**Background**

We build portrait stands for shopping centres, museums and fairs. A visitor sits down, a camera takes the picture, and a robot draws it in felt-tip pen. Visitors stand within reach of the machine, and there is no fence. We need a collaborative robot arm with a pen holder and a surface for the paper. We also sell the same arm to machine builders, who fit their own tools to it.

**Goals**

- Carry 3 kg, with its centre of mass up to 100 mm from the centre of the tool flange, at any position and angle.
- Reach at least 900 mm from shoulder to tool flange. The base turns at least 150° each way.
- Every joint reaches at least 130°/s on its own under full load.
- Return to a taught point within ±0.05 mm at the flange.
- Draw on a 255 × 380 mm sheet. Lines land within 0.5 mm, and pen force stays between 1.5 and 5 N where the sheet lies up to 3 mm high or low.
- Feel contact with a person anywhere along the arm, and let staff guide it by hand.
- Hold its pose when power fails. One person must be able to free a trapped visitor, also in a power cut.

**Constraints**

- 500 arms a year; cost to make at most €6,500 each.
- Arm mass at most 25 kg, without pen holder and drawing surface.
- Supply: 48 V DC, 10 A, from our cabinet.
- Our tables have four M8 threads on a 194 mm circle.
- Tool flange to ISO 9409-1-50-4-M6, with 24 V, one input and one output beside it.
- No cable outside the arm that a visitor could catch.
- Indoor use with dust and spilt drinks: IP54.
- Safety functions to ISO 13849-1, performance level d, category 3.

**Design reasoning**

**What the load asks of each joint**

The worst case is the arm stretched out level. I take 394 mm from shoulder to elbow, 366 mm to the wrist centre and 250 mm to the flange: 1,010 mm in all. The payload's centre may lie 100 mm further out.

- Shoulder (J2): the payload gives 3 × 9.81 × 1.11 = 33 N m. About 11.5 kg of arm at a mean 0.55 m adds 62, so 95 N m.
- Elbow (J3): 21 N m from the payload and about 22 from the arm, so 43 N m.
- Forearm roll and wrist bend (J4, J5): about 14 N m each.
- Tool roll (J6): 3 × 9.81 × 0.1 = 3 N m.
- Base (J1): no gravity load on a level table, only acceleration.

**Six axes, meeting at the wrist**

A gantry over the sheet would draw well, but it cannot hold a tool at any angle. Six turning axes can. A seventh would let the elbow move aside, but costs another gear, motor, brake and sensor.

J4, J5 and J6 cross in one point, so the joint angles follow in closed form. Each bending joint is a sideways barrel: one link ends on one side of the seam, the next starts on the other, and both return to the middle plane. A fork would need bearings on both sides.

With the pen upright, the wrist centre stands 456 mm above the table. The sheet's far corner is then 670 mm from the base axis, against about 750 possible. Its near edge, at 384 mm, bends the elbow to 117° of its 120°.

**One cartridge, four gear sizes**

Every joint is a coaxial cartridge of frameless motor, strain wave gear, crossed roller bearing, brake, encoders, torque sensor and drive board. A planetary gear is cheaper, but 3 arcminutes of backlash at 1,010 mm is 0.9 mm at the flange. That rules it out for ±0.05 mm.

The gears are all 100:1. At 70 % efficiency:

- J2, size 32: the motor gives 2.4 × 100 × 0.7 = 168 N m; the gear is rated at 137 for a need of 95.
- J1 and J3, size 25: 87 N m from the motor, 67 from the gear, for 43 at the elbow.
- J4 and J5, size 17: 29 and 24 N m, for 14.
- J6, size 14: 17.5 and 7.8 N m, for 3.

J1's bearing must take the shoulder's 333 N m peak as tilt. It is 50 × 80 × 13 mm and dents at about 670 N m. J4 and J5 share a 30 × 55 × 10 bearing good for about 173 N m. That is twice what the elbow's peak torque puts on J4, and three times J4's own 54 N m peak, which J5 has to bear.

The brakes sit on the motor side, where the gear multiplies them. The shoulder's 2 N m holds 200 N m.

**Feeling a touch**

Motor current could show contact without a sensor. But at 95 N m and 70 % efficiency, about 41 N m goes into gear losses, which is 40 N at the flange. So each joint has a strain-gauged steel sensor between gear and next link. Narrow deep ribs carry the tilt, and thin webs shear under torque. Two gauge bridges serve two separate safety monitors.

J1 to J5 have a tooth and lug two degrees past their travel. J6 turns 360° each way, so a single tooth cannot limit it.

**Cables through the middle**

Outside cables are excluded, and slip rings would add wear and cost at every joint. A central tube, which turns with the joint's output, runs through each hollow motor shaft, with a PTFE liner of 12.5 mm bore (9.5 in the forearm and wrist). Loose fine-stranded wires twist in it, tied at both ends. They carry motor power, a brake rail, logic power and a CAN pair from board to board; beyond J6 only logic power and CAN go on.

**Links, covers and small pieces**

The five links and the base are A356 sand castings, milled at the seats and painted. Links have 4 mm walls. Milling from billet cannot reach the hollow necks, and permanent moulds need more than 500 a year to pay. Each link needs one core and openings wide enough to support it.

Gear-side pieces are turned from bar or tube and drilled. Shafts and sensors are 42CrMo4; carriers and housings are 6061. Barrel caps are moulded PC-ABS, and seam bands are moulded rubber. The hollow grip is sintered nylon, which needs no mould.

**Controller in the foot**

The boards sit on one bent sheet that closes the foot from below and forms the connector panel. Metal on metal would let a spilt drink creep in from the table, and the bend leaves a 2.5 mm gap at each side. So a bead of silicone is run round the sheet's edge once it is screwed in, and fills both gaps. To open the foot, the bead is cut and later laid anew. Power, two stop channels and computer are inside; the 48 V supply and the stop handle are outside.

At full speed and rated torque, the load on a braking shoulder gives back 137 N m × 2.62 rad/s = 359 W. The slowing rotor adds to that, to about 465 W by estimate. The 5.6 Ω resistor takes 54² / 5.6 = 521 W for the moment of a stop, and a cut-out guards it at 120 °C. The elbow braking with it can add 67 × 3.14 = 210 W, which is too much, so the computer must also cap what the joints give back together.

Either of two relays cuts the brake and gate-driver rail. Held during a stop, the release button opens the brakes while the motors stay unpowered, and their shorted windings slow the arm's fall. In a power cut, a 48 V pack on the rescue socket feeds the brakes and the boards' logic for this.

**A pen that forgives the table**

A rigid pen would turn a 3 mm height error into a crushed tip or a gap. The marker sits in an acetal slider on a spring of about 0.25 N/mm, with 8 mm of travel. The spring gives 1.7 to 3.7 N, and the moving weight adds about 0.4.

The slider has 0.1 mm of play over 89 mm of guide. The tip stands 80 mm beyond it, so it can stray ±(0.05 + 0.1 × 80/89) = ±0.14 mm. A closer fit risks jamming, because acetal swells in damp air.

The paper lies on a 4 mm plate of magnetic stainless steel under four magnets. At 3.5 kg, the plate stays put under the pen by its weight, but a visitor could pull it off the table onto a foot. So four countersunk M4 screws hold it down, flush in the margin beside the sheet. They need four M4 threads, at least 8 mm deep, which the tables don't have yet; the plate is the template for drilling them.

**Assembly and service**

Each cartridge is built and run in on the bench, then put in from the seam side. At J1 and J2 the torque sensor goes on afterwards, because it covers the mounting screws. Work goes outward from the base, and each harness is tied before the next piece hides it. At J1 and J4 the next link would hide the sensor's screws. There a turned coupling goes on first, and the link is held to it by radial screws under the rubber band.

The barrel caps snap off to show the drive boards of J2, J3 and J5. Tool, grip and pen holder follow the last joint; then the controller closes the foot, silicone seals its sheet and the caps go on.

**Check against the brief**

- 3 kg at full reach: met by motors and gears at every joint. The tilt capacity of the J2, J3 and J6 bearings is to be confirmed.
- Reach: met, 1,010 mm. Base turn: met, 170° each way.
- Speed: rated 150°/s at J2 and 180 to 225 elsewhere, but J2 under full load is to be tested. Lifting at 130°/s takes 95 × 2.27 / 0.7 = 308 W of the 340 W allowed to the motors, which leaves 32 W for winding losses and for the joints that only hold. Joints moving together are slowed, and J1 to J5 stay below 130°/s in the last 43° before their lugs.
- ±0.05 mm: to be tested.
- Sheet: reached everywhere, but the magnets cover about 15 mm at each corner; the buyer must say whether drawings may leave these blank.
- Lines within 0.5 mm: to be tested; the pen's play uses 0.28 mm.
- Pen force: met, 2.1 to 4.1 N with the pen upright. Height error: met, 8 mm of travel for 6.
- Contact sensing and hand guiding: to be tested. The sensors lie outboard of the main bearings, so cross-talk from tilt must be calibrated out.
- Holding without power: met by the brakes, with 200 N m for 95 at J2, 100 for 43 at J3, 40 for 14 at J4 and J5, and 20 for 3 at J6. Freeing a visitor: to be tested, also with the visitor under the arm, which sinks while the button is held; the stand must keep a 48 V pack.
- Mass: not shown yet. 21 kg is planned, but a fuller estimate is 22.7 kg of the 25; all pieces must be summed and the first arm weighed.
- Supply: met, as 340 W for the motors, 72 for brakes and logic and 17 for computer and stop channels make 429 of 480 W. Tool flange and tool signals: met, with four M6 on 50 mm and a four-pin M8 socket. Table threads: met for the arm, but the plate under the paper needs four M4 threads more, which the buyer has yet to allow. Cables: met, as they leave the arm only at the back of the foot.
- IP54: missed at the tool end and at the panel, where network, USB and video ports are open, and a plug in use does not seal them. They must be sealed before release. Sealed panel sockets with leads to the computer would do it, but their places on the panel, and the computer's behind it, have to be worked out. Tool flange and grip sit on the tool housing without a seal, and need one. Joint seals and the bead round the controller's sheet are to be tested.
- Performance level d: to be tested. The two channels are there, but firmware and validation are not.
- €6,500: not costed. Shared gear sizes, sand castings and turned pieces serve it.

Two more weak spots remain. The end stops of J1 to J5 have no buffer and will not survive a full-speed crash, after which the arm could swing on into a visitor. So both safety monitors allow these joints only 3°/s for each degree left to the lug, and close the brakes on one that is faster. At 150°/s that leaves the shoulder 50°, and fully loaded it needs about 40°: the brakes take some 40 ms to close, then 200 − 95 = 105 N m slows about 15 kg m² at 7 rad/s². Time and inertia are estimates. Before release, each joint's stopping distance must be measured under full load, also from the end of its travel, and its limit lowered where the brakes need more. J6 has no stop and relies on its brake and stored turn count.

The model does not yet have two changes required before release: its panel ports are unsealed, and so are tool flange and grip.

design.py (build123d, millimetres) builds the pieces and their assembly, and ends with product, the parts list, where each made piece names the folder of its shop programs. Its other words: bodies: what moves as one, the first standing still; joins: how the copies of a body hold; joints: a tree, each at 0 in the pose drawn; stops: copies that meet at the end of a range; couples: gears, screws, belts and cables; springs: their two ends; order: each copy with the way it comes from, and how far; show: about six seconds of the product at work; stands: false if it is held, hung or bolted down; mounted: what a wall, door or bench holds; yearly: how many are made in a year; spec: the ratings, loads, sizes and flows of such a product; drives: what moves each axis; tools: tool points with their payload; unit: two parts of one bought reducer or screw; harnesses: wires and cables with their ends, holds and runs, cut to length. Part 1 of 4:

FILE: design.py
"""Six-axis collaborative arm, 3 kg, with a torque sensor in each joint, its controller in the foot, a sprung pen holder and a drawing board."""
import math
from collections import defaultdict
from types import SimpleNamespace as Sizes

from build123d import *


# ---- Axes ----
SHOULDER_HEIGHT, UPPER_ARM, FOREARM, WRIST = 341.5, 394, 366, 250
POSE = {"J1": 7, "J2": 41, "J3": 79, "J4": 0, "J5": 60, "J6": -25}  # from the arm pointing straight up
TRAVEL = {"J1": 170, "J2": 120, "J3": 120, "J4": 170, "J5": 120, "J6": 360}  # each way
SPEED = {"J1": 180, "J2": 150, "J3": 180, "J4": 225, "J5": 225, "J6": 225}
RATIO = 100

# ---- Screws and fits ----
PITCH = {2: 0.4, 2.5: 0.45, 3: 0.5, 4: 0.7, 5: 0.8, 6: 1, 8: 1.25}
CLEAR = {2: 2.2, 2.5: 2.7, 3: 3.4, 4: 4.5, 5: 5.5, 6: 6.6, 8: 9}
CAP_HEAD = {2: (3.8, 1.5), 2.5: (4.5, 2), 3: (5.5, 2.5), 4: (7, 3), 5: (8.5, 4), 6: (10, 5), 8: (13, 6)}  # ISO 4762: head, key
SUNK_HEAD = 2.24  # ISO 10642: head over thread
SET_SCREW_KEY = {2: 0.9, 3: 1.5}  # ISO 4026
LEAD_IN = 0.4
SLIP, EASY, BOND, PRESS = 0.02, 0.1, 0.04, 0.01  # on the diameter: play of a small pilot, a large one and a bonded seat; grip of a k5 journal in a ball bearing
CLAMP_GAP = 0.2  # under an outer clamp ring, so that it grips a split bearing ring that is up to 0.1 under width
KEYING = Sizes(near=35, by=4)  # in a keyed bolt circle the hole nearest this angle stands so far off, and its pieces fit one way only
CLINCH_D, CLINCH_L = 4.2, 8  # self-clinching standoff M3


def bolts(d, count, circle, start=0, length=0, keyed=False):
    """A bolt circle: thread, count, diameter, angle of the first, length of the screws."""
    return Sizes(**locals())


# ---- Joint cartridges: z runs toward the output, from the stator carrier's face ----
# bridge: the motor plug's place in a frame that is turned so far, and two rows of three transistors beside its pins, each row under a thermal pad squeezed to 2
# eye: the height of the tie bridge's eye for the incoming bus
LARGE = Sizes(name="large", tube=15, journal=20, bearing="6804", race=24, bearing_od=32, bearing_w=7, seal_od=26, seal_w=4, clip_groove=19, clip_t=1.2,
              floor=6, shield_t=6, board_d=72, posts=bolts(2.5, 3, 64, 60, 8), board_screws=(180, 60, 275), brake_screws=bolts(2.5, 3, 50, 30, 14), notch=28, leg_w=16,
              nose=(18, 24, 3), washer=(31.6, 26.4, 0.4), keeper=(2.5, 25), key=(3, 30), window_r=2.2, gauge=3, gauge_plug=270, eye=0,
              bridge=Sizes(turn=-20, plug=(21, -6), pitch=6.2, rows=(5.2, -5.55), pad=(17.4, 6, 2.5)),
              plugs={"bus in": (18, 90), "bus out": (18, 216), "brake": (26, 246), "torque": (15, 148)})
SMALL = Sizes(name="small", tube=12, journal=17, bearing="6803", race=20, bearing_od=26, bearing_w=5, seal_od=23, seal_w=3, clip_groove=16.2, clip_t=1,
              floor=11.5, shield_t=5, board_d=58, posts=bolts(2.5, 3, 50, 60, 8), board_screws=(180, 60, 300), brake_screws=bolts(2.5, 3, 36, 30, 14), notch=20, leg_w=12,
              nose=(15, 21, 3), washer=(25.6, 21.4, 0.3), keeper=(2, 20), key=(2, 24), window_r=1.4, gauge=1.6, gauge_plug=285, eye=16,
              bridge=Sizes(turn=0, plug=(14, -11.5), pitch=4.5, rows=(-4.7, 4.2), pad=(13, 3.4, 2.5)),
              plugs={"bus in": (15, 88), "bus out": (15, 224), "brake": (23.5, 268), "torque": (17, 147)})
BUS = ("VM", "VM", "VB", "CANH", "GND", "GND", "+48V", "CANL")  # Nano-Fit 2 x 4, 6 A a contact
TUBE_WALL, FLAT_DEPTH, SPIGOT, WINDING_GAP, BOSS_WALLS, SHIELD_THREAD = 1, 0.8, 1.5, 1, 5, 6.5
JOURNAL_LAND = 1.5  # two lands centre the rotor's front bearing, and the band between them takes retaining compound
BRAKE_L, BRAKE_HEAD, POST_L, POST_STUD, SPACER_L, BOARD_T, PLATE_T, FOIL_T = 12, 2.5, 18, 3, 3, 1.6, 2.5, 0.2
ENCODER = Sizes(d=34, track_r=13.5, gap=1.3, motor_hub=4.2, disc=2, collar=3.5, screw=(2, 3))  # nonius rings of 32 pole pairs; gap: from ring to board
MOTOR_LEADS, BRAKE_LEADS, HEAT_LEG, NOTCH_W = 0, 240, 330, 8  # angles at which the leads and the heat plate's nearer leg pass the boards
SHIM_T, WAVE_H, MAGNET_OVER, COLLAR_THREAD, KEY_DEPTH = 0.15, 1.4, 1, 6.5, 3  # friction shims, the wave washer's working height, the magnets' rear overhang, blind holes in the collar
STACKER = Sizes(angle=120, inset=6.5, size=(3.4, 5.1), header=5.1, socket=4.4, pitch=1.27, hole=7)
GAUGE_PLUG = Sizes(r=12, mated=1, plug=(1.5, 3.4, 0.8), socket=(2.6, 4.6, 0.9))  # Molex SlimStack, 0.4 pitch, 1.0 mated
TORQUE_BOARD = Sizes(d=35, t=1, lift=FOIL_T + GAUGE_PLUG.mated, plug=(12.5, 350), screws=bolts(2, 2, 23, 45, 5), thread=4.5)
TIE_BRIDGE = Sizes(w=6, t=2.5, bundle_r=2.2, high=9, lip=1.2, peg=2, peg_in=7, eye_t=4, eye_in=5, slot=(3, 2))
LINER = Sizes(wall=0.25, over=1, collar=3.5)
STOP = Sizes(beyond=2, at=45, gap=0.5, notch=8)  # degrees past the travel; the tooth's angle; room over lug and tooth; width of a notch for a sunk screw head
RIBS, HUB_STEP = {2: (22.5, 67.5), 3: (22.5, 45, 67.5)}, 0.4  # a torque sensor's ribs in each quarter, and the step on its hub's diameter


def cartridge(**sizes):
    """One size of joint, with the levels that follow from its parts. frame and output name its housing's pieces and those round its main bearing."""
    usual = dict(frame=sizes["size"], output=sizes["size"], hub_d=sizes["boss"], hub_sunk=sizes["hub"].d, spline_g=sizes["gear_g"] / 2, lug=4, tooth_angle=20, tie_sunk=0)
    j, r = Sizes(**{**usual, **sizes}), sizes["rear"]
    j.roller_z = j.cup_l + 2.5
    j.clamp_z = j.roller_z + j.roller_w
    j.housing_top = j.clamp_z - SPIGOT
    j.clamp_top = j.clamp_z + j.lip_w + 0.5
    j.track_z = j.clamp_top + j.tie_sunk
    j.tooth = j.lug - STOP.gap
    j.sensor_z = j.track_z + j.lug + STOP.gap
    j.spigot_z = j.clamp_top + 2 * STOP.gap - SPIGOT
    j.front = j.sensor_z + j.sensor_t
    j.nut_z = j.cup_l - j.boss_t - j.nut_t
    j.key_z = j.cup_l - j.boss_t - KEY_DEPTH
    j.bearing_z = -3.5 - r.seal_w - r.bearing_w
    j.stack_top = -r.floor - WINDING_GAP - j.winding
    j.stack_z = j.stack_top - j.stack
    j.shield_top = j.stack_z - j.winding - WINDING_GAP
    j.carrier_end = j.shield_top - SPIGOT
    j.shield_z = j.shield_top - r.shield_t
    j.rear_z = j.shield_z + 1 + WAVE_H
    j.magnet_z = j.stack_z - MAGNET_OVER
    j.nose_z = j.nut_z + r.nose[2] - 0.8
    j.brake_z = j.shield_z - BRAKE_L
    j.shaft_end = j.shield_z - POST_L + ENCODER.gap
    j.encoder_z = j.shield_z - POST_L - BOARD_T
    j.drive_z = j.encoder_z - STACKER.socket - STACKER.header
    j.plate_z = j.drive_z + SPACER_L
    j.back = j.drive_z - BOARD_T
    j.hub_bore = max(r.tube + 0.5, j.hub.circle - 14)
    j.tube_l = math.floor(j.front - j.drive_z)
    j.shield_screws = bolts(2, 4, j.stator + 4, 15, 8)
    j.posts = bolts(r.posts.d, r.posts.count, j.brake_d + 8, r.posts.start, r.posts.length)  # the encoder board's, outside the brake
    j.leg_screws = bolts(2.5, 2, j.posts.circle, HEAT_LEG - 180, 25)
    j.leg_sunk = round(j.carrier_end - 0.5 - j.leg_screws.length - j.plate_z, 1)
    j.keepers = bolts(r.keeper[0], 2, j.hub.circle, 45, r.keeper[1])  # hold the output stack together without the sensor
    j.keeper_sunk = j.keepers.d + 0.5
    j.key = bolts(r.key[0], 1, j.hub.circle, j.keepers.start + 360 / j.hub.count, r.key[1])  # the dowel that clocks every layer of that stack
    return j


# rated, peak: the gear's torques; rpm: the motor's speed at motor_nm and 48 V; amps: its current at the gear's rated torque, at 70 % efficiency
# gauge_web: width and thickness of the sensor's four gauged webs; rib, ribs: width of its ribs, and their number in a quarter; lug: height of the limit lug
SIZE_32 = cartridge(size=32, rear=LARGE, rated=137, peak=333, gear_g=890, ring_od=110, ring_w=14, pilot=90, pitch_d=81.3, cup_l=38, boss=52, boss_t=4, nut_t=10.5,
                    roller_d=60, roller_od=90, roller_w=13, roller_g=300, collar=70, lip_od=78, lip_w=5, lug=7, pin=(5, 12), pin_r=43, web=7,
                    hub_sunk=7, sensor_od=96, sensor_id=74, sensor_t=8, gauge_web=(8, 2.5), rib=2.5, ribs=2,
                    stator=85, stack=23, winding=5.5, rim=2.2, gap_d=63, rotor_bore=51, motor_nm=2.4, rpm=2500, motor_g=(291, 170, 191), amps=13.4, awg=16, lead_r=37.5,
                    flange_od=110, flange_t=7, seat=93, body=93, brake_d=70, brake_nm=2, brake_g=260, ledge=13,
                    ties=bolts(4, 4, 102, 36, 65, True), mounts=bolts(4, 20, 102, 0, 75, True), hub=bolts(5, 8, 40, 22.5, 40), link=bolts(5, 8, 85, 22.5, 14))
DRIVE_25 = dict(size=25, rear=LARGE, rated=67, peak=157, gear_g=420, ring_w=10, pilot=67, pitch_d=63.5, cup_l=32, boss=40, boss_t=3.5, nut_t=9.5, lip_w=4, pin=(4, 10),
                stator=70, stack=18, winding=5, rim=2, gap_d=51, rotor_bore=40, motor_nm=1.25, rpm=3000, motor_g=(161, 110, 112), amps=7.9, awg=18, lead_r=31,
                flange_od=98, body=78, brake_d=56, brake_nm=1, brake_g=160)
SIZE_25 = cartridge(ring_od=85, roller_d=40, roller_od=65, roller_w=10, roller_g=150, collar=50, lip_od=58, lug=7, pin_r=31.5, web=6,
                    hub_sunk=7, sensor_od=72, sensor_id=56, sensor_t=8, gauge_web=(6, 1.2), rib=2, ribs=2,
                    flange_t=5, seat=85, ledge=7, ties=bolts(4, 8, 75, 22.5, 55, True), mounts=bolts(3, 12, 92, 15, 12, True), hub=bolts(4, 8, 30, 22.5, 35), link=bolts(4, 8, 64, 22.5, 12), **DRIVE_25)
# The waist's bearing dents at a tilt of 670 N m, twice the shoulder's peak torque
WIDE_25 = cartridge(frame="J1", output="J1", ring_od=98, spline_g=340, roller_d=50, roller_od=80, roller_w=13, roller_g=270, collar=60, lip_od=72, tooth_angle=8.5, tie_sunk=4,
                    hub_d=48, hub_sunk=8, sensor_od=94, sensor_id=70, sensor_t=9, gauge_web=(6, 0.8), rib=2, ribs=3, pin_r=41, web=7, flange_t=8.5, seat=78, ledge=8,
                    ties=bolts(4, 4, 90, 30, 60, True), mounts=bolts(4, 12, 90, 0, 70, True), hub=bolts(4, 8, 30, 22.5, 40), link=bolts(5, 8, 82, 22.5, 16), **DRIVE_25)
WRIST_PARTS = dict(rear=SMALL, boss=27, boss_t=3, nut_t=11, lip_w=4, sensor_t=6, pin=(3, 8), web=5, stator=50, winding=4, rim=1.6, gap_d=35, rotor_bore=26, lead_r=22.5,
                   flange_t=4, body=60, brake_d=42, brake_g=85, ledge=7, hub=bolts(3, 6, 19, 15, 30))
# Forearm and wrist bend share this one. Its bearing dents at a tilt of 173 N m: twice what the elbow's peak torque puts on J4, and three times what J4's puts on J5
SIZE_17 = cartridge(size=17, frame="J4", output="J4", rated=24, peak=54, gear_g=150, spline_g=108, ring_od=67, ring_w=6.5, pilot=48, pitch_d=43.2, cup_l=28,
                    roller_d=30, roller_od=55, roller_w=10, roller_g=120, collar=37, lip_od=47, tooth_angle=8.5, pin_r=25,
                    hub_d=33, hub_sunk=5, sensor_od=58, sensor_id=44, gauge_web=(4, 0.8), rib=1.2, ribs=3,
                    stack=14, motor_nm=0.42, rpm=3800, motor_g=(69, 43, 49), amps=3.6, awg=22, brake_nm=0.4, flange_od=79, seat=67,
                    ties=bolts(3, 8, 61, 22.5, 50, True), mounts=bolts(3, 8, 73, 22.5, 10, True), link=bolts(3, 8, 51, 22.5, 10), **WRIST_PARTS)
SIZE_14 = cartridge(size=14, output="small", rated=7.8, peak=28, gear_g=100, ring_od=55, ring_w=6, pilot=41, pitch_d=35.6, cup_l=24.5,
                    roller_d=25, roller_od=41, roller_w=8, roller_g=50, collar=30, lip_od=37, pin_r=22, sensor_od=52, sensor_id=38, gauge_web=(3, 0.8), rib=0.8, ribs=2,
                    stack=8, motor_nm=0.25, rpm=5000, motor_g=(40, 43, 33), amps=1.5, awg=22, brake_nm=0.2, flange_od=75, seat=60,
                    ties=bolts(3, 6, 48, 30, 45, True), mounts=bolts(3, 8, 68, 22.5, 10, True), link=bolts(3, 8, 45, 22.5, 10), **WRIST_PARTS)

# Along each axis, in the link that houses the cartridge: that link's mouth and the carrier's face
AXES = {"J1": Sizes(size=WIDE_25, mouth=179, face=160), "J2": Sizes(size=SIZE_32, mouth=5, face=-7), "J3": Sizes(size=SIZE_25, mouth=10, face=-5),
        "J4": Sizes(size=SIZE_17, mouth=218, face=199), "J5": Sizes(size=SIZE_17, mouth=2, face=-11), "J6": Sizes(size=SIZE_14, mouth=179, face=160)}
J1, J2, J3, J4, J5, J6 = AXES.values()
SEAM_GAP, SLIDE_W = 0.7, 6
BAND_W, BAND_T, BAND_WALL, BAND_GRIP = 10, 1.5, 2.2, 0.7  # seam bands: width, depth of the seat, wall, and stretch on the radius
BAND_SHORT = 0.2  # the wide band's moulding strays 0.4, the others' 0.2, and a seam 0.25
SEAM_SEAL = Sizes(w=2, t=1)

# ---- Links ----
WALL = 4
WAIST_R, WAIST_BAND_W, FOREARM_R, WRIST_R = 64, 24.5, 44, 43.5
WRIST_NECK_R = 41.5  # under the slide ring
BASE_COUPLING = Sizes(axis=J1, skin=WAIST_R, band=WAIST_BAND_W, r=57, wall=4, rim=18, screws=bolts(4, 12, 0, 15, 12), screw_z=10)
FOREARM_COUPLING = Sizes(axis=J4, skin=FOREARM_R, band=BAND_W, r=39, wall=2.5, rim=10, screws=bolts(3, 8, 0, 22.5, 8), screw_z=5)
COUPLING_LEDGE = 1.5  # the link's shoulder on a coupling's rim
CAP_WALL, CAP_LIP, CAP_SPIGOT, CAP_LAND, CAP_NOTCH = 2.4, 7, 1.4, 0.8, 8
CAP_RING = Sizes(cord=2, z=3, groove=(2.5, 1.2), neck=0.4)  # the O-ring that seals and holds a cap, squeezed 20 % in a groove filled to 79 %
ZERO_MARK = Sizes(wide=6, long=3, deep=1.5)  # the notch in the elbow's rim
TIE_MOUNT = Sizes(size=(10, 8, 4.2), floor=2, slot=(3, 1.2), angle=270, screw=(3, 6))
CAST_EYE = Sizes(y=-45.5, z=295, r=8, bar=6)  # in the upper arm, for the bus's tie
WINDOW_W, FLANGE_ROOM = 26, 0.8  # cable way past each web, and play round a cartridge's flange


def barrel(z, side, r, mouth, seam, length, corner):
    """One half of a joint's barrel: place along the link, side (-1 toward -y), radius; mouth, cap seam and crown from the arm's middle plane; corner radius."""
    b = Sizes(**locals())
    b.crown_r = 3 * r
    b.slope = math.asin((r - corner) / (b.crown_r - corner))
    b.straight = length - b.crown_r + (b.crown_r - corner) * math.cos(b.slope)
    b.radius_at = lambda t: r - corner + math.sqrt(corner ** 2 - max(t - b.straight, 0) ** 2)
    b.lip = math.floor(b.radius_at(seam) - 3.2)
    b.at = Pos(0, 0, z) * Rot(-90 * side, 0, 0)
    return b


SHOULDER_BARREL = barrel(SHOULDER_HEIGHT, -1, 59.5, -J2.mouth, 84, 116, 50)
UPPER_ROOT = barrel(0, 1, 59.5, J2.mouth + SEAM_GAP, 90, 112, 38)
ELBOW_BARREL = barrel(UPPER_ARM, -1, 53.5, -J3.mouth, 82, 108, 44)
FOREARM_ROOT = barrel(0, 1, 53.5, J3.mouth + SEAM_GAP, 94, 108, 24)
WRIST_BARREL = barrel(FOREARM, -1, 43, -J5.mouth, 92, 109, 22)
WRIST_ROOT = barrel(0, 1, 43, J5.mouth + SEAM_GAP, 60, 70, 12)

# Limb rows: place along the link, y from, y to, half width, fullness (2 is an ellipse), and how far the row wraps round the nearest barrel (0 to 1)
SHOULDER_ROWS = [(J1.mouth + SEAM_GAP, -WAIST_R, WAIST_R, WAIST_R, 2, 0), (205, -64, 64, 64, 2, 0), (226, -63, 63, 63, 2, 0), (250, -60, 62, 58, 2, 0), (267, -55, 42, 43, 2, 0),
                 (275, -57, 3, 42, 2, 0.45), (280.5, -65, 2, 48, 2.4, 1), (283.5, -83, 2, 56, 2.5, 1), (300, -80, 1, 40, 2.5, 1), (336, -70, 0, 33, 2.5, 0)]
UPPER_ROWS = [(6, 22, 74, 33, 2.5, 0), (41.5, 20, 85, 40, 2.5, 1), (58, 18, 88, 56, 2.5, 1), (61, 18, 78, 48, 2.4, 1), (69, 16, 75, 41, 2.3, 0.9), (88, -14, 63, 41, 2.2, 0.5),
              (119, -55, 52, 51, 2, 0), (160, -57, 52, 54, 2, 0), (220, -57, 52, 54, 2, 0), (266, -55, 51, 52, 2, 0), (296, -53, 50, 50, 2, 0), (311, -52, 10, 40, 2.2, 0.5),
              (330, -54, 4, 38, 2.3, 0.9), (339, -62, 7, 44, 2.4, 1), (342, -81, 7, 50, 2.5, 1), (358, -78, 6, 35, 2.5, 1), (389, -68, 5, 29, 2.5, 0)]
REAR_ROWS = [(5, 26, 76, 29, 2.5, 0), (36, 25, 87, 34, 2.5, 1), (52, 23, 91, 50, 2.5, 1), (55, 23, 76, 43, 2.4, 1), (63, 22, 68, 35, 2.1, 0.8), (77, -10, 60, 35, 2.1, 0.3),
             (102, -47, 52, 46, 2, 0), (132, -47, 47, 47, 2, 0), (170, -45.5, 45.5, 45.5, 2, 0), (200, -44.5, 44.5, 44.5, 2, 0), (J4.mouth, -FOREARM_R, FOREARM_R, FOREARM_R, 2, 0)]
FRONT_ROWS = [(J4.mouth + SEAM_GAP, -FOREARM_R, FOREARM_R, FOREARM_R, 2, 0), (238, -44, 44, 44, 2, 0), (268, -41, 41, 41, 2, 0), (290, -41, 36, 36, 2, 0), (305, -44, 9, 30, 2.2, 0.5),
              (315, -51, -2, 30, 2.3, 0.9), (321.5, -66, -1, 35, 2.4, 1), (324.5, -91, -1, 40, 2.5, 1), (339, -87, -2, 26, 2.5, 1), (362, -78, -3, 21, 2.5, 0)]
WRIST_ROWS = [(4, 20, 52, 21, 2.5, 0), (27, 17, 56, 26, 2.5, 1), (41.5, 15, 58, 40, 2.6, 1), (44.5, 15, 57, 35, 2.5, 1), (53, 15, 56, 32, 2.3, 0.8), (69, -4, 54, 33, 2.2, 0.3),
              (81, -44, 49, 42, 2, 0), (106, -44, 44, 44, 2, 0), (135, -44, 44, 44, 2, 0), (160, -43.5, 43.5, 43.5, 2, 0), (J6.mouth, -WRIST_R, WRIST_R, WRIST_R, 2, 0)]

# ---- Base ----
FOOT_R, FOOT_T, FLARE, KNEE, KNEE_R = 107, 8, (99, 11), (65.5, 112), 220
FOOT_BOLTS, POCKET_R, SPOT_D = bolts(8, 4, 194, 45, 20), 9.5, 17
WASHER_T = 1.6
TABLE_Z = FOOT_BOLTS.length - FOOT_T - WASHER_T  # the table's top, which the anchor screws go into
FOOT_DOWELS, DOWEL_DEPTH = bolts(6, 2, 186, 90), 6
BASE_WALL, BASE_NECK_R, BASE_NECK_Z, COVER_WALL, COVER_ROOM, COVER_GAP, DRAFT = 5, 53.5, 171, 2, 3, 0.8, 2
CAST_WAIST_R = BASE_NECK_R + COVER_ROOM + 2.5  # the casting narrows further than its cover
COVER_EDGE = [(130, 50), (18, 50, 100), (-38, 86, 40), (-130, 86)]  # x, z
BOX = Sizes(back=-128, half=54, top=78, corner=10)
SILL = Sizes(r=76, half=40, top=9)  # the opening in the underside
TRAY = Sizes(r=86, half=48, t=2.5, z=0.5, bend=2.5, top=74, room=0.5)
TRAY_TOP = TRAY.z + TRAY.t
TRAY_SCREWS = [(81, 0), (28, 76), (28, -76), (-28, 76), (-28, -76), (-112, 44), (-112, -44)]
PANEL_SCREWS, PANEL_OPENING = [(-32, 70), (32, 70)], 65  # y, z
INLET = Sizes(y=-27, z=26, d=20, pins=3, circle=11, pin=2.5, front=13, flange=24, back=8.5, cups=13.5)  # GX20
HANDLE = Sizes(y=-2, z=31, d=16, pins=8, circle=9, pin=1.2, front=11.5, flange=19, back=7.5, cups=12)  # GX16
RESCUE = Sizes(y=12, z=17, d=12, pins=2, circle=5, pin=1, front=10, flange=15, back=6, cups=10)  # GX12
BUTTON, RELEASE = (Sizes(y=30, z=z, d=12, pins=2, circle=5, back=15, cups=17.5) for z in (34, 17))
PANEL_PARTS = (INLET, HANDLE, RESCUE, BUTTON, RELEASE)
PANEL_NUT_T, PANEL_NUTS = 2, {20: 23, 16: 18, 12: 14}  # across flats
PORTS = [(-20, 16, 13.5), (0, 14.5, 15.5), (20, 15, 6)]  # RJ45, twin USB-A, HDMI: y, width, height
POWER = Sizes(x=-18, size=(100, 56), holes=(92, 48), wing=(77, 30), post=CLINCH_L - TRAY.t,
              plugs={"inlet": (-43, -14, 90), "bus": (4, -3, 180), "computer": (-22, 22.5, 0), "stop": (-45.5, 1.5, 90), "button": (-45.5, 15.5, 90), "overheat": (-9, 22.5, 0),
                     "release": (-36, 23, 0), "rescue": (-38, 0, 90)})
COMPUTER = Sizes(x=-77, size=(100, 76), holes=(40, 68), post=40, spreader=(68, 76, 5))
HEAT_BLOCK = Sizes(x=-93, size=(34, 50, 20), screws=bolts(3, 2, 36, 90, 20), sunk=4, pad=4.5)  # from the computer to the roof of the connector box, 1.5 K/W in all
BRACKET = Sizes(x=40, foot=14, high=22, shelf=44, w=52, t=1.5, screws=36)
CHOPPER = Sizes(x=16, size=(40, 48), holes=(28, 40), post=CLINCH_L - BRACKET.t, plugs={"bus in": (-13.5, 0, 0), "bus out": (13.5, 0, 0), "resistor": (0, 17.5, 0)})
RESISTOR = Sizes(ohms=5.6, x=0, y=54, size=(49, 14, 15), holes=((-19.85, -10.7), (19.85, 10.7)), lug=2.5, switch=(15, 7, 4))
EARTH = (-100, -14)

# ---- Tool end: z from the wrist's centre ----
TOOL = Sizes(r=43, end=232, bore=38, room=31, cable_z=219.5, cable_d=7, socket_z=222, socket_seat=11, edge=2)
FLANGE = Sizes(d=63, recess=31.5, recess_deep=6, lip_d=80, lip_t=4, sunk=3, pocket=54, pocket_deep=7, threads=bolts(6, 4, 50, 45, 12), dowel=bolts(6, 1, 50), deep=11, screw_deep=8.5, board_deep=7.5,
               screws=bolts(3, 6, 71.5, 30, 10), board_screws=bolts(2.5, 3, 40, 60, 10))  # ISO 9409-1-50-4-M6
FLANGE_Z = TOOL.end - FLANGE.sunk
TOOL_BOARD_D, TOOL_PLUGS = 50, {"bus": (-12, 13, 45), "socket": (-13, -13, 135), "keys": (18, 0, 90)}
GRIP = Sizes(x=73, foot_r=23.5, foot_z=224, foot_w=34, r=22, top_r=26.5, top_z=134, slant=32, wall=2.5, floor=5, hood_z=200, hood_w=30, button_z=163, button_d=16, button_y=24, boss=5.5, screws=20,
             button_head=19, button_l=14, counterbore=(6.5, 4), blend=(2.5, 8), rim=1)
TOOL_BUS, KEY_NETS = ("GND", "+48V", "CANH", "CANL"), "+3V3 SDA SCL TEST_A TEST_B GND ENABLE_A ENABLE_B"
KEY_FACE = Sizes(a=28.5, b=24.5, t=2)
KEY_BOARD_D, KEY_D, KEY_PLUGS = 40, 10, {"tool": (-9, 0, 90), "button A": (0, -11, 0), "button B": (0, 11, 180)}
HOLDER = Sizes(flange_t=5, d=35, neck_z=340, end=372, thread=30, pitch=1.5, relief=4, bore=20, stop_z=274, well=16, well_z=252, seam_z=296, seam=(0.6, 0.3))
GUIDE = Sizes(play=0.1, drilled=19.5, run_out=1, vent=2, vent_z=262, vent_angle=180)  # the bore is reamed H7, guides over 89 and leaves the acetal room to swell; the pen's tip has 0.28 of play
NUT = Sizes(d=36, z=351, floor=4, hole=10.5)
SLIDER_Z, PEN_Z, PEN_D, PEN_CONE, PEN_TIP = 282, 330, 10, 405, 451.7
SET_SCREW_Z, INSERT = 358, Sizes(d=4, length=4, top=9.5)
SPRING = Sizes(wire=0.8, outer=13, coils=8, free=37)  # 1.7 to 3.7 N

# ---- Drawing board ----
EASEL = Sizes(x=509, y=-52, size=(280, 405), t=4, corner=8, paper=(255, 380), paper_t=0.1, knobs=(252, 377), screws=(267, 300))  # the screws stand in the margin beside the paper

UP, DOWN = (Align.CENTER, Align.CENTER, Align.MIN), (Align.CENTER, Align.CENTER, Align.MAX)
FLIP = Rot(180, 0, 0)


# ---- Features ----
def outline(points, chamfer=0):
    """A face inside points (u, v). A third number rounds that corner; chamfer breaks the square outside corners."""
    corners, ends = [Vector(p[0], p[1]) for p in points], []
    sense = sum(a.cross(b).Z for a, b in zip(corners, corners[1:] + corners[:1]))
    for k, (point, at) in enumerate(zip(points, corners)):
        before, after = corners[k - 1] - at, corners[(k + 1) % len(corners)] - at
        back, on = before.normalized(), after.normalized()
        if len(point) == 3:
            half = math.acos(back.dot(on)) / 2
            leg, rise = point[2] / math.tan(half), point[2] / math.sin(half) - point[2]
            ends.append([at + back * leg, at + (back + on).normalized() * rise, at + on * leg])
        elif chamfer and at.X and on.cross(back).Z * math.copysign(1, sense) > 0.99 and min(before.length, after.length) > 2.2 * chamfer:
            ends.append([at + back * chamfer, at + on * chamfer])
        else:
            ends.append([at])
    edges = []
    for here, following in zip(ends, ends[1:] + ends[:1]):
        if len(here) > 1:
            edges.append(Edge.make_three_point_arc(*here) if len(here) == 3 else Edge.make_line(*here))
        edges.append(Edge.make_line(here[-1], following[0]))
    return Face(Wire(edges))


def turned(points, at=Location(), mode=Mode.ADD, chamfer=LEAD_IN):
    """Revolves an outline of (radius, height) about the z axis of at, with a lead-in on each edge."""
    points = [p for k, p in enumerate(points) if p != points[k - 1]]
    revolve(at * (Plane.XZ * outline(points, chamfer)), at.z_axis, mode=mode)


def steps(z, *rows):
    """The outline of a stepped round that starts at z; each row is a diameter and the height at which it ends."""
    points = []
    for d, to in rows:
        if points and points[-1][0] == d / 2:
            points[-1] = (d / 2, to)
        elif to != z:
            points += [(d / 2, z), (d / 2, to)]
        z = to
    return points


def sleeve(outside, inside, at=Location(), mode=Mode.ADD, chamfer=LEAD_IN):
    """A turned ring between two stepped rounds that run the same way."""
    turned(outside + inside[::-1], at, mode, chamfer if mode == Mode.ADD else 0)


def bore(z, *rows, at=Location()):
    """Cuts a stepped bore from z, with a lead-in at the mouth of each step."""
    points = [(0, z)]
    for d, to in rows:
        points += [(d / 2 + LEAD_IN, z), (d / 2, z + math.copysign(LEAD_IN, to - z)), (d / 2, to)]
        z = to
    turned([*points, (0, z)], at, Mode.SUBTRACT, 0)


def polar(r, angle, z=0):
    return (r * math.cos(math.radians(angle)), r * math.sin(math.radians(angle)), z)


def angles(pattern):
    even = [pattern.start + 360 * k / pattern.count for k in range(pattern.count)]
    return [a + KEYING.by if pattern.keyed and abs(a - KEYING.near) < 180 / pattern.count else a for a in even]


def ring(pattern, z, at=Location(), under=False):
    """The places of a bolt circle at height z; under: worked from below."""
    return [at * Pos(*polar(pattern.circle / 2, a, z)) * (FLIP if under else Location()) for a in angles(pattern)]


def spokes(pattern, r, z):
    """Places round a rim that look outward."""
    return [Rot(0, 0, a) * Pos(r, 0, z) * Rot(0, 90, 0) for a in angles(pattern)]


def corners(size, x=0, y=0):
    return [(x + u * size[0] / 2, y + v * size[1] / 2) for u in (-1, 1) for v in (-1, 1)]


def drill(places, d, depth):
    with Locations(*places):
        Cylinder(d / 2, depth, align=DOWN, mode=Mode.SUBTRACT)


def countersink(places, d, depth):
    """Holes for countersunk screws whose heads end at the places."""
    head = SUNK_HEAD * d / 2
    drill(places, CLEAR[d], depth)
    with Locations(*[at * Pos(0, 0, 0.5) for at in places]):
        Cone(d / 2, head + 0.5, head + 0.5 - d / 2, align=DOWN, mode=Mode.SUBTRACT)


def across(z):
    """The frame of a bending axis that crosses a link at z."""
    return Pos(0, 0, z) * Rot(-90, 0, 0)


# ---- Links ----
def section(row, barrels, count=24):
    """Points round one row of a limb. A wrapped row keeps its height over the barrel, so that the neck runs out into it as a fillet."""
    z, y0, y1, half, full, wrap = row
    near, points = min(barrels, key=lambda b: abs(b.z - z)), []
    away = abs(z - near.z)
    for k in range(count):
        s, c = math.sin(2 * math.pi * k / count), math.cos(2 * math.pi * k / count)
        reach = (abs(s) ** full + abs(c) ** full) ** (-1 / full)
        x, y = half * reach * s, (y0 + y1) / 2 + (y1 - y0) / 2 * reach * c
        shrink = 1 - wrap * (near.r - near.radius_at(near.side * y)) / away
        depth = away + wrap * (math.sqrt(max(away ** 2 - x ** 2, 0)) - away)
        points.append(Vector(x * shrink, y, near.z + math.copysign(depth * shrink, z - near.z)))
    return points


def limb(rows, barrels, wall=0):
    """A smooth loft along z that rounds off the corners between its rows; with wall, the room inside it."""
    net, wires = [section(row, barrels) for row in rows], []
    for _ in range(2):
        middles = [[(p + q) / 2 for p, q in zip(a, b)] for a, b in zip(net, net[1:])]
        rounded = [[(p + q * 2 + r) / 4 for p, q, r in zip(*three)] for three in zip(middles, net[1:], middles[1:])]
        net = [net[0], *(row for pair in zip(middles, [*rounded, net[-1]]) for row in pair)]
    for i, row in enumerate(net):
        points, half = [], len(row) // 2
        for k, point in enumerate(row):
            along = net[i + 1][k] - net[i - 1][k] if 0 < i < len(net) - 1 else Vector(0, 0, 1)
            points.append(point - along.cross(row[(k + 1) % len(row)] - row[k - 1]).normalized() * wall)
        ways = [Vector((8 * points[k + 1].X - points[k + 2].X) / 6, 0, 0) for k in (0, half)]
        sides = ((points[:half + 1], ways), (points[half:] + points[:1], ways[::-1]))
        wires.append(Wire([Edge.make_spline(*side, parameters=list(range(half + 1)), scale=False) for side in sides]))
    return Solid.make_loft(wires)


def dome(b, start, end, wall=0):
    """The part of a barrel between two planes, less a wall."""
    r, corner, crown = b.r - wall, b.corner - wall, b.crown_r - wall
    with BuildPart() as solid:
        with BuildSketch(Plane.XZ):
            with BuildLine():
                Polyline((0, b.length - wall), (0, b.mouth), (r, b.mouth), (r, b.straight))
                shoulder = CenterArc((b.r - b.corner, b.straight), corner, 0, 90 - math.degrees(b.slope))
                RadiusArc(shoulder @ 1, (0, b.length - wall), -crown)
            make_face()
            with Locations((0, start)):
                Rectangle(2 * b.r, end - start, align=Align.MIN, mode=Mode.INTERSECT)
        revolve(axis=Axis.Z)
    return solid.part


def link_skin(rows, barrels):
    with BuildPart() as skin:
        add(limb(rows, barrels))
        for b in barrels:
            add(b.at * dome(b, b.mouth, b.seam))
    return skin.part


def plug(r, z0, z1, at=Location()):
    """Leaves metal in a link's room, for a seat to be cut from."""
    turned([(0, z0), (r, z0), (r, z1), (0, z1)], at, Mode.SUBTRACT, 0)


def ledge_end(axis):
    return axis.face - axis.size.flange_t - axis.size.ledge


def web_z(axis):
    return axis.face + axis.size.front


def root_bore(b, axis):
    """Diameter and end of the bore in a link's root, which the gear reaches into."""
    d = max(2 * b.r - 11, axis.size.ring_od + 1.6)
    return d, web_z(axis) - 2 if d > 2 * (b.r - WALL - 1) else b.mouth + BAND_W + 2


def link_room(rows, housed=None, root=None, roll=None, coupling=None, eye=None):
    """The cored room of a link. housed: the barrel and axis of its bending cartridge; root: those that it hangs on; roll: its roll axis and radius; coupling: the one it stands on."""
    barrels = [pair[0] for pair in (root, housed) if pair]
    with BuildPart() as room:
        add(limb(rows, barrels, WALL))
        for b in barrels:
            add(b.at * dome(b, b.mouth, b.seam, WALL))
            turned([(0, b.seam - CAP_LIP), (b.radius_at(b.seam - CAP_LIP) - 1, b.seam - CAP_LIP), (b.radius_at(b.seam) - 1, b.seam + 1), (0, b.seam + 1)], b.at, Mode.SUBTRACT, 0)
        if housed:
            b, axis = housed
            plug(b.r - 1, ledge_end(axis), axis.mouth + 1, across(b.z))
        if root:
            b, axis = root
            plug(b.r - 1, b.mouth - 1, b.mouth + BAND_W + 2, b.at)
            with BuildPart(mode=Mode.SUBTRACT):
                with Locations(b.at * Pos(0, 0, web_z(axis) - 2)):
                    Cylinder(b.r - 1, axis.size.web + 2, align=UP)
                    with Locations((0, -axis.size.sensor_od / 2 - 3, 0)):
                        Box(WINDOW_W, b.r, 40, align=(Align.CENTER, Align.MAX, Align.CENTER), mode=Mode.SUBTRACT)
        if roll:
            plug(roll[1], ledge_end(roll[0]), roll[0].mouth + 1)
        if coupling:
            plug(coupling.skin, coupling.axis.mouth, coupling.axis.mouth + SEAM_GAP + coupling.rim + WALL)
        if eye:
            with Locations(Pos(0, eye.y, eye.z) * Rot(0, 90, -90)):
                Torus(eye.r, eye.bar / 2, mode=Mode.SUBTRACT)
    return room.part


def cap_seat(b):
    """The bore that a cap goes into, with the groove of its O-ring."""
    bore(b.seam, (2 * b.lip, b.seam - CAP_LIP - 0.5), at=b.at)
    width, depth = CAP_RING.groove
    drill([b.at * Pos(0, 0, b.seam - CAP_RING.z + width / 2)], 2 * (b.lip + depth), width)


def mount_places(j, z, at=Location()):
    """A cartridge's mounting screws; in waist and shoulder they share their circle with the tie screws."""
    return [place for place, a in zip(ring(j.mounts, z, at), angles(j.mounts)) if j.mounts.circle != j.ties.circle or a not in angles(j.ties)]


def cartridge_seat(axis, at=Location()):
    j = axis.size
    bore(axis.mouth, (j.flange_od + FLANGE_ROOM, axis.face - j.flange_t), (j.seat, ledge_end(axis) - 0.5), at=at)
    drill(mount_places(j, axis.face - j.flange_t, at), j.mounts.d, j.ledge + 0.5)


def tie_mount_place(j, z):
    return Pos(*polar(j.link.circle / 2, TIE_MOUNT.angle, z))


def sensor_holes(axis, at=Location()):
    """Screw holes, the dowel's hole and the tie mount's thread in a web that lies on a torque sensor."""
    j, top = axis.size, web_z(axis) + axis.size.web
    drill(ring(j.link, top, at), CLEAR[j.link.d], j.web)
    drill([at * Pos(j.pin_r, 0, top)], j.pin[0] + SLIP, j.web)
    drill([at * tie_mount_place(j, top)], TIE_MOUNT.screw[0], j.web)


def band_seat(r, mouth, width, at=Location()):
    sleeve(steps(mouth - 1, (2 * r + 1, mouth + width)), steps(mouth - 1, (2 * (r - BAND_T), mouth + width)), at, Mode.SUBTRACT)


def root_seat(b, axis):
    j = axis.size
    band_seat(b.r, b.mouth, BAND_W, b.at)
    bore(b.mouth, root_bore(b, axis), at=b.at)
    bore(web_z(axis) - 2, (j.sensor_od, web_z(axis)), (j.sensor_id - 1, web_z(axis) + j.web + 0.5), at=b.at)
    sensor_holes(axis, b.at)
    cap_seat(b)


def radial_places(c):
    return spokes(c.screws, c.skin - BAND_T - 0.3, c.axis.mouth + SEAM_GAP + c.screw_z)


def coupling_seat(c):
    mouth = c.axis.mouth + SEAM_GAP
    band_seat(c.skin, mouth, c.band)
    bore(mouth, (2 * c.r, mouth + c.rim), (2 * (c.r - COUPLING_LEDGE), mouth + c.rim + WALL + 0.5))
    countersink(radial_places(c), c.screws.d, c.skin - c.r)


SHOULDER = dict(rows=SHOULDER_ROWS, housed=(SHOULDER_BARREL, J2), coupling=BASE_COUPLING)
UPPER = dict(rows=UPPER_ROWS, root=(UPPER_ROOT, J2), housed=(ELBOW_BARREL, J3), eye=CAST_EYE)
REAR = dict(rows=REAR_ROWS, root=(FOREARM_ROOT, J3), roll=(J4, FOREARM_R))
FRONT = dict(rows=FRONT_ROWS, housed=(WRIST_BARREL, J5), coupling=FOREARM_COUPLING)
HAND = dict(rows=WRIST_ROWS, root=(WRIST_ROOT, J5), roll=(J6, WRIST_R))


def make_shoulder():
    with BuildPart() as link:
        add(link_skin(SHOULDER_ROWS, [SHOULDER_BARREL]))
        add(link_room(**SHOULDER), mode=Mode.SUBTRACT)
        coupling_seat(BASE_COUPLING)
        cartridge_seat(J2, across(SHOULDER_HEIGHT))
        cap_seat(SHOULDER_BARREL)
    return link.part


def make_upper_arm():
    with BuildPart() as link:
        add(link_skin(UPPER_ROWS, [UPPER_ROOT, ELBOW_BARREL]))
        add(link_room(**UPPER), mode=Mode.SUBTRACT)
        root_seat(UPPER_ROOT, J2)
        cartridge_seat(J3, across(UPPER_ARM))
        cap_seat(ELBOW_BARREL)
        with BuildSketch(Plane(across(UPPER_ARM) * Pos(-ELBOW_BARREL.r, 0, J3.mouth))):
            SlotOverall(ZERO_MARK.wide, 2 * ZERO_MARK.deep, 90)
        extrude(amount=-ZERO_MARK.long, mode=Mode.SUBTRACT)
    return link.part


def make_rear_forearm():
    with BuildPart() as link:
        add(link_skin(REAR_ROWS, [FOREARM_ROOT]))
        add(link_room(**REAR), mode=Mode.SUBTRACT)
        root_seat(FOREARM_ROOT, J3)
        cartridge_seat(J4)
    return link.part


def make_front_forearm():
    with BuildPart() as link:
        add(link_skin(FRONT_ROWS, [WRIST_BARREL]))
        add(link_room(**FRONT), mode=Mode.SUBTRACT)
        coupling_seat(FOREARM_COUPLING)
        cartridge_seat(J5, across(FOREARM))
        cap_seat(WRIST_BARREL)
    return link.part


def make_wrist():
    with BuildPart() as link:
        add(link_skin(WRIST_ROWS, [WRIST_ROOT]))
        add(link_room(**HAND), mode=Mode.SUBTRACT)
        root_seat(WRIST_ROOT, J5)
        cartridge_seat(J6)
        sleeve(steps(J6.mouth - SLIDE_W, (2 * WRIST_R + 2, J6.mouth + 1)), steps(J6.mouth - SLIDE_W, (2 * WRIST_NECK_R, J6.mouth + 1)), mode=Mode.SUBTRACT)
    return link.part


def cap_room(b):
    """The inside of a cap, open through its spigot."""
    r, low = b.lip - 0.1 - CAP_SPIGOT, b.seam - CAP_LIP
    with BuildPart() as room:
        add(dome(b, low, b.length, CAP_WALL))
        turned([(0, low), (r, low), (r - 0.02 * (b.length - low), b.length), (0, b.length)], mode=Mode.INTERSECT, chamfer=0)
    return room.part


def make_cap(b):
    """A barb, ramped both ways, passes the link's O-ring, which then lies in the neck behind it. A blade in the notch lifts the cap off."""
    r, neck, z, land = b.lip - 0.1, b.lip - CAP_RING.neck, b.seam - CAP_RING.z, b.seam + CAP_LAND
    with BuildPart() as cap:
        add(dome(b, land, b.length + 1))
        turned([(0, land), (b.radius_at(land), land), (b.radius_at(land) + 0.03, b.seam), (r, b.seam), (r, z + 1.6), (neck, z + 1), (neck, z - 0.6), (r, z - 1.2), (r, z - 1.6),
                (r - 0.5, z - 3.2), (0, z - 3.2)], chamfer=0)
        add(cap_room(b), mode=Mode.SUBTRACT)
        with Locations((0, -b.lip - 1, b.seam)):  # toward the limb
            Box(CAP_NOTCH, 6, CAP_LAND, align=(Align.CENTER, Align.MAX, Align.MIN), mode=Mode.SUBTRACT)
    return cap.part


def band_edge(width):
    return BAND_SHORT if width > BAND_W else 0


def make_band(r, width=BAND_W):
    """A rubber band as moulded, smaller than its seat. It stays a seam's width or more from the other link."""
    inner = 2 * (r - BAND_T - BAND_GRIP)
    with BuildPart() as band:
        sleeve(steps(band_edge(width), (inner + 2 * BAND_WALL, width)), steps(band_edge(width), (inner, width)), chamfer=0)
    return band.part


def make_seam_seal(r):
    """Soft foam with a PTFE face, squeezed 30 % in the seam. At 10 kPa it drags with less than 0.1 N m."""
    outer = r - BAND_T - 0.1
    with BuildPart() as seal:
        Cylinder(outer, SEAM_SEAL.t, align=UP)
        Hole(outer - SEAM_SEAL.w)
    return seal.part


def make_slide_ring(r, neck_r):
    with BuildPart() as slide:
        sleeve(steps(0, (2 * r, SLIDE_W)), steps(0, (2 * neck_r + BOND, SLIDE_W)))
    return slide.part


def make_coupling(c):
    """The cup that carries a link on a roll joint's torque sensor."""
    j, mouth, web = c.axis.size, c.axis.mouth + SEAM_GAP, web_z(c.axis)
    with BuildPart() as cup:
        sleeve([*steps(mouth, (2 * c.r - EASY, mouth + c.rim), (j.ring_od + 1 + 2 * c.wall, web)), (j.ring_od / 2, web + j.web)],
               steps(mouth, (j.ring_od + 1, web - 2), (j.sensor_od, web), (j.sensor_id - 1, web + j.web)))
        sensor_holes(c.axis)
        drill(spokes(c.screws, c.r, mouth + c.screw_z), c.screws.d, c.r - j.ring_od / 2)
    return cup.part


# ---- Base ----
def flare(inset, low, high, waist=WAIST_R):
    """The foot's flared cone, less inset, between two heights."""
    lean = (FLARE[0] - KNEE[0]) / (KNEE[1] - FLARE[1])
    taper = (KNEE[0] - waist) / (J1.mouth - SLIDE_W - KNEE[1])
    return [(0, low), (KNEE[0] - inset + lean * (KNEE[1] - low), low), (KNEE[0] - inset, KNEE[1], KNEE_R), (KNEE[0] - inset - taper * (high - KNEE[1]), high), (0, high)]


def above_cover_edge(lift=0):
    points = [(x, z + lift, *r) for x, z, *r in COVER_EDGE]
    return extrude(Plane.XZ * outline([*points, (points[-1][0], 220), (points[0][0], 220)]), 130, both=True, mode=Mode.PRIVATE)


def connector_box(back, inset, low, top):
    lean, half = math.tan(math.radians(DRAFT)), BOX.half - inset
    face = outline([(-half + low * lean, low), (half - low * lean, low), (half - top * lean, top, BOX.corner - inset), (top * lean - half, top, BOX.corner - inset)])
    return extrude(Plane.YZ.offset(back) * face, -back - 30, dir=(1, 0, 0), mode=Mode.PRIVATE)


def keyhole(r, half, back):
    """The plan of the tray and of the opening over it."""
    with BuildSketch() as plan:
        Circle(r)
        Rectangle(-back, 2 * half, align=(Align.MAX, Align.CENTER))
    return plan.sketch


def base_skin(back=BOX.back):
    with BuildPart() as skin:
        turned(flare(0, FLARE[1], J1.mouth), chamfer=0)
        add(above_cover_edge(), mode=Mode.SUBTRACT)
        turned(flare(COVER_ROOM, FLARE[1], J1.mouth, CAST_WAIST_R), chamfer=0)
        turned([(0, 0), (FOOT_R, 0), (FOOT_R - 0.3, FOOT_T + 1, 2), FLARE, (0, FLARE[1])], chamfer=0)
        add(connector_box(back, 0, 0, BOX.top))
        with Locations(*ring(FOOT_BOLTS, FOOT_T + 1.5)):
            Cone(POCKET_R, POCKET_R + 1.5, 44, align=UP, mode=Mode.SUBTRACT)
    return skin.part


def base_room():
    with BuildPart() as room:
        turned(flare(BASE_WALL + 0.5, SILL.top, ledge_end(J1)), chamfer=0)
        add(above_cover_edge(-BASE_WALL - 1), mode=Mode.SUBTRACT)
        turned(flare(COVER_ROOM + WALL, SILL.top, ledge_end(J1), CAST_WAIST_R), chamfer=0)
        add(connector_box(BOX.back + BASE_WALL, BASE_WALL, SILL.top, BOX.top - BASE_WALL))
        with Locations(*ring(FOOT_BOLTS, 0)):
            Cylinder(POCKET_R + BASE_WALL + 1, 60, align=UP, mode=Mode.SUBTRACT)
        extrude(keyhole(SILL.r, SILL.half, BOX.back + BASE_WALL), SILL.top)
    return room.part


def on_panel(y, z, out=0):
    """A place on the connector box's back face, looking outward."""
    return Pos(BOX.back - out, y, z) * Rot(0, -90, 0)

def make_base():
    with BuildPart() as base:
        add(base_skin())
        add(base_room(), mode=Mode.SUBTRACT)
        cartridge_seat(J1)
        sleeve(steps(BASE_NECK_Z, (2 * WAIST_R, J1.mouth)), steps(BASE_NECK_Z, (2 * BASE_NECK_R, J1.mouth)), mode=Mode.SUBTRACT)
        extrude(keyhole(TRAY.r + TRAY.room, TRAY.half + TRAY.room, BOX.back), TRAY_TOP, mode=Mode.SUBTRACT)
        with Locations((BOX.back, 0, 0)):  # room for the tray's bend
            Box(2 * TRAY.bend, 2 * BOX.half, TRAY_TOP + TRAY.bend, align=UP, mode=Mode.SUBTRACT)
        with BuildSketch(Plane.YZ.offset(BOX.back)):
            RectangleRounded(2 * SILL.half, 2 * PANEL_OPENING, 7)
        extrude(amount=BASE_WALL, mode=Mode.SUBTRACT)
        drill(ring(FOOT_BOLTS, FOOT_T + 3), SPOT_D, 3)
        drill(ring(FOOT_BOLTS, FOOT_T), CLEAR[FOOT_BOLTS.d], FOOT_T)
        drill(ring(FOOT_DOWELS, 0, under=True), FOOT_DOWELS.d, DOWEL_DEPTH)
        drill([Pos(x, y, TRAY_TOP) * FLIP for x, y in TRAY_SCREWS], 3, SILL.top - TRAY_TOP)
        drill([on_panel(y, z) for y, z in PANEL_SCREWS], 3, BASE_WALL)
    return base.part


def make_base_cover():
    with BuildPart() as cover:
        turned(flare(0, FLARE[1], J1.mouth - SLIDE_W), chamfer=0)
        turned(flare(COVER_WALL, 0, BASE_NECK_Z), mode=Mode.SUBTRACT, chamfer=0)
        add(above_cover_edge(COVER_GAP), mode=Mode.INTERSECT)
        with Locations((0, 0, BASE_NECK_Z)):
            Cone(BASE_NECK_R + 0.2, BASE_NECK_R + 0.1, 4, align=UP, mode=Mode.SUBTRACT)
    return cover.part


def board_holes(sizes, x=0):
    """One in each corner of a board, and of its wing."""
    holes = corners(sizes.holes, x)
    if sizes is POWER:
        right, low = holes[2]
        holes += [(right - across, low - sizes.wing[1]) for across in (0, sizes.wing[0] - sizes.size[0] + sizes.holes[0])]
    return holes


def tray_holes():
    """The places in the tray's floor of clinched standoffs, clinched studs and countersunk screws."""
    return [*board_holes(POWER, POWER.x), EARTH], bracket_feet() + resistor_feet(), TRAY_SCREWS + corners(COMPUTER.holes, COMPUTER.x)


def resistor_feet():
    return [(RESISTOR.x + x, RESISTOR.y + y) for x, y in RESISTOR.holes]


def bracket_feet():
    return [(BRACKET.x + BRACKET.foot - 5, side * BRACKET.screws / 2) for side in (-1, 1)]


def panel_holes():
    return [(y, z, CLEAR[3]) for y, z in PANEL_SCREWS] + [(part.y, part.z, part.d + 0.2) for part in PANEL_PARTS]


def panel_windows():
    return [(y, TRAY_TOP + COMPUTER.post + BOARD_T + high / 2, wide + 1, high + 1) for y, wide, high in PORTS]


def make_tray():
    """Floor and connector panel of the controller, bent from one sheet."""
    outer = BOX.back - TRAY.t
    with BuildPart() as tray:
        extrude(Plane.XZ * outline([(-60, TRAY.z), (outer, TRAY.z, TRAY.bend + TRAY.t), (outer, TRAY.top), (BOX.back, TRAY.top), (BOX.back, TRAY_TOP, TRAY.bend), (-60, TRAY_TOP)]), TRAY.half, both=True)
        with Locations((0, 0, TRAY.z)):
            Cylinder(TRAY.r, TRAY.t, align=UP)
        standoffs, studs, screws = ([Pos(x, y, TRAY.z) * FLIP for x, y in places] for places in tray_holes())
        drill(standoffs, CLINCH_D, TRAY.t)
        drill(studs, 3, TRAY.t)
        countersink(screws, 3, TRAY.t)
        with BuildSketch(Plane.YZ.offset(outer)):
            for y, z, d in panel_holes():
                with Locations((y, z)):
                    Circle(d / 2)
            for y, z, wide, high in panel_windows():
                with Locations((y, z)):
                    Rectangle(wide, high)
        extrude(amount=TRAY.t, mode=Mode.SUBTRACT)
    return tray.part


def make_bracket():
    b = BRACKET
    with BuildPart() as bracket:
        extrude(Plane.XZ * outline([(b.x + b.foot, 0), (b.x, 0, 2 * b.t), (b.x, b.high - b.t, b.t), (b.x - b.shelf, b.high - b.t), (b.x - b.shelf, b.high),
                                    (b.x + b.t, b.high, 2 * b.t), (b.x + b.t, b.t, b.t), (b.x + b.foot, b.t)]), b.w / 2, both=True)
        drill([Pos(x, y, b.t) for x, y in bracket_feet()], CLEAR[3], b.t)
        drill([Pos(x, y, b.high) for x, y in corners(CHOPPER.holes, CHOPPER.x)], CLINCH_D, b.t)
    return bracket.part


def make_heat_block():
    b = HEAT_BLOCK
    with BuildPart() as block:
        Box(*b.size, align=UP)
        drill(ring(b.screws, b.size[2]), CLEAR[b.screws.d], b.size[2])
        drill(ring(b.screws, b.size[2]), CAP_HEAD[b.screws.d][0] + 0.5, b.sunk)
    return block.part


def make_square_board(sizes):
    with BuildPart() as board:
        with BuildSketch() as plan:
            Rectangle(*sizes.size)
            if sizes is POWER:  # the wing carries the two safety monitors
                with Locations((sizes.size[0] / 2, -sizes.size[1] / 2)):
                    Rectangle(*sizes.wing, align=Align.MAX)
            fillet(plan.vertices(), 2)
            with Locations(*board_holes(sizes)):
                Circle(1.6, mode=Mode.SUBTRACT)
        extrude(amount=BOARD_T)
    return board.part


# ---- Made pieces of a cartridge ----
def tie_depth(j):
    return j.flange_t if j.mounts.circle == j.ties.circle else j.ties.length - j.clamp_top + 3 * PITCH[j.ties.d] + 0.5


def make_stator_carrier(j):
    r = j.rear
    with BuildPart() as carrier:
        sleeve(steps(0, (j.flange_od, -j.flange_t), (j.seat - EASY, -13), (j.body - EASY, j.carrier_end)),
               steps(0, (j.pilot, -2), (r.journal + 2, -3), (r.seal_od, -3 - r.seal_w), (r.bearing_od - 3, j.bearing_z + r.bearing_w), (r.bearing_od + SLIP, j.bearing_z)) + (
                   steps(j.bearing_z, (j.stator - j.rim, j.stack_top), (j.stator + BOND, j.carrier_end)) if r is SMALL else steps(j.bearing_z, (j.stator + BOND, j.carrier_end))))
        if r is LARGE:  # the windings reach round the bearing's boss
            sleeve(steps(-r.floor, (j.stator - j.rim, j.stack_top), (j.stator + BOND, j.bearing_z)), steps(-r.floor, (r.bearing_od + BOSS_WALLS, j.bearing_z)), mode=Mode.SUBTRACT)
        drill(ring(j.ties, 0), j.ties.d, tie_depth(j))
        drill(mount_places(j, 0), CLEAR[j.mounts.d], j.flange_t)
        drill(ring(j.shield_screws, j.carrier_end, under=True), j.shield_screws.d, SHIELD_THREAD)
    return carrier.part


def lead_slot(j):
    """Where the motor's leads pass the end shield: a notch from the rim to this radius."""
    return j.lead_r - 3


def make_end_shield(j):
    """z = 0 is the face that carries the brake. The rear bearing floats in an H7 seat, on a wave washer."""
    r, top = j.rear, j.rear_z - j.shield_z + j.rear.bearing_w
    with BuildPart() as shield:
        sleeve(steps(0, (j.body - 0.4, r.shield_t - SPIGOT), (j.stator, r.shield_t), (r.bearing_od + BOSS_WALLS, top)), steps(0, (r.bearing_od - 3, 1), (r.bearing_od + SLIP, top)))
        drill(ring(j.shield_screws, r.shield_t), CLEAR[j.shield_screws.d], r.shield_t)
        for pattern in (r.brake_screws, j.posts, j.leg_screws):
            drill(ring(pattern, r.shield_t), pattern.d, r.shield_t)
        with BuildSketch():
            with Locations((lead_slot(j) + 15, 0)):
                SlotOverall(30, NOTCH_W)
        extrude(amount=r.shield_t, mode=Mode.SUBTRACT)
    return shield.part


def shaft_flats(j):
    """From and to of the flats that drive the wave generator and the brake disc."""
    return (0, j.ring_w + 3.5), (j.shield_z - 1, j.shaft_end)


def bond_band(j):
    """Where the front journal's band for the retaining compound starts and ends."""
    return j.bearing_z + JOURNAL_LAND, j.bearing_z + j.rear.bearing_w - JOURNAL_LAND


def make_rotor_shaft(j):
    r, free, tight, band = j.rear, j.rear.journal - SLIP, j.rear.journal + PRESS, bond_band(j)
    with BuildPart() as shaft:
        sleeve(steps(j.nose_z, (r.nose[0], shaft_flats(j)[0][1]), (free, j.ring_w + r.clip_t + 0.1), (r.clip_groove, j.ring_w), (free, j.bearing_z + r.bearing_w),
                     (tight, band[1]), (r.journal - BOND, band[0]), (tight, j.bearing_z),
                     (r.race - 0.5, j.bearing_z - 1), (j.rotor_bore - BOND, j.magnet_z), (j.rotor_bore + 3, j.magnet_z - 1), (r.race - 0.5, j.rear_z + r.bearing_w), (tight, j.rear_z),
                     (free, j.shaft_end)), steps(j.nose_z, (r.tube + 1, j.shaft_end)), chamfer=0.3)
        for z0, z1 in shaft_flats(j):
            with Locations((0, 0, (z0 + z1) / 2)), PolarLocations(r.journal / 2, 2):
                Box(2 * FLAT_DEPTH, r.journal, abs(z1 - z0), mode=Mode.SUBTRACT)
    return shaft.part


def through_pattern(j):
    """The holes through clamp ring, bearing housing and circular spline."""
    return j.mounts if j.mounts.circle == j.ties.circle else j.ties


def make_bearing_housing(j):
    cup_room = min(j.pilot, math.ceil(j.pitch_d + 4.5))
    with BuildPart() as housing:
        sleeve(steps(j.ring_w, (j.ring_od, j.housing_top)), steps(j.ring_w, (j.pilot, j.cup_l - 5), (cup_room, j.cup_l), (j.lip_od, j.roller_z), (j.roller_od, j.housing_top)))
        drill(ring(through_pattern(j), j.housing_top), CLEAR[j.ties.d], j.housing_top)
    return housing.part


def span(inner, outer, middle, angle):
    """A part of a ring: its radii, the angle of its middle, and the angle that it takes."""
    return Sizes(**locals())


def sector(s, corner=0):
    with BuildSketch() as plan:
        Circle(s.outer)
        Circle(s.inner, mode=Mode.SUBTRACT)
        Polygon((0, 0), *(polar(2 * s.outer, s.middle + k * s.angle / 2)[:2] for k in (-1, 0, 1)), align=None, mode=Mode.INTERSECT)
        if corner:
            fillet(plan.vertices(), corner)
    return plan.sketch


def limit_stop(axis):
    """Tooth and lug of an axis that turns less than once. They meet on radial flanks, with 270 to 410 MPa at twice the drive's peak torque; the lug yields at 500.
    The tooth runs inside the tie screws' heads, or over them where they are sunk, and a narrow lug reaches out between two of them."""
    j, room = axis.size, 2 * (180 - TRAVEL[axis.name] - STOP.beyond)
    if room > 0:
        lug, crest = room - j.tooth_angle, min(j.ring_od if j.tie_sunk else j.ties.circle - CAP_HEAD[j.ties.d][0] - 0.8, j.sensor_od - 2) / 2
        return Sizes(tooth=span(j.sensor_id / 2, crest, STOP.at, j.tooth_angle), lug=span(j.lip_od / 2 + LEAD_IN, crest if lug > j.tooth_angle else j.ring_od / 2, STOP.at + 180, lug))


def outer_clamp_blank(axis):
    """As turned, with the raised ring that the lug is left of. Its recess centres it, and the seal in it, on the main bearing."""
    j, stop = axis.size, limit_stop(axis)
    low, top, mouth = j.housing_top + CLAMP_GAP, j.track_z + j.lug * bool(stop), j.lip_od / 2 + LEAD_IN
    with BuildPart() as blank:
        turned([*steps(low, (j.ring_od, j.track_z), (2 * stop.lug.outer if stop else j.ring_od, top)), (mouth, top), (mouth, j.track_z),
                *steps(j.track_z - LEAD_IN, (j.lip_od, j.clamp_z + 0.5), (j.lip_od - 1.6, j.clamp_z), (j.roller_od + SLIP, low))], chamfer=0.2)
    return blank.part


def make_outer_clamp_ring(axis):
    j, stop = axis.size, limit_stop(axis)
    with BuildPart() as clamp:
        add(outer_clamp_blank(axis))
        if stop:
            with BuildSketch(Plane.XY.offset(j.track_z)):
                Circle(j.ring_od)
                add(sector(span(1, j.ring_od - 1, stop.lug.middle, stop.lug.angle)), mode=Mode.SUBTRACT)
            extrude(amount=j.lug, mode=Mode.SUBTRACT)
        if j.tie_sunk:
            with BuildSketch(Plane.XY.offset(j.clamp_top)):
                with Locations(*[Rot(0, 0, a) * Pos((j.ties.circle + STOP.notch) / 2, 0) for a in angles(through_pattern(j))]):
                    SlotCenterToCenter(STOP.notch, STOP.notch)
            extrude(amount=j.tie_sunk, mode=Mode.SUBTRACT)
        drill(ring(through_pattern(j), j.clamp_top), CLEAR[j.ties.d], j.clamp_top - j.housing_top)
    return clamp.part


def stack_holes(j):
    """The holes that run through the output stack: each pattern with its diameter."""
    return {"hub holes": (j.hub, CLEAR[j.hub.d]), "keeper holes": (j.keepers, CLEAR[j.keepers.d]), "dowel hole": (j.key, j.key.d + EASY)}


def drill_stack(j, top, depth):
    for pattern, d in stack_holes(j).values():
        drill(ring(pattern, top), d, depth)
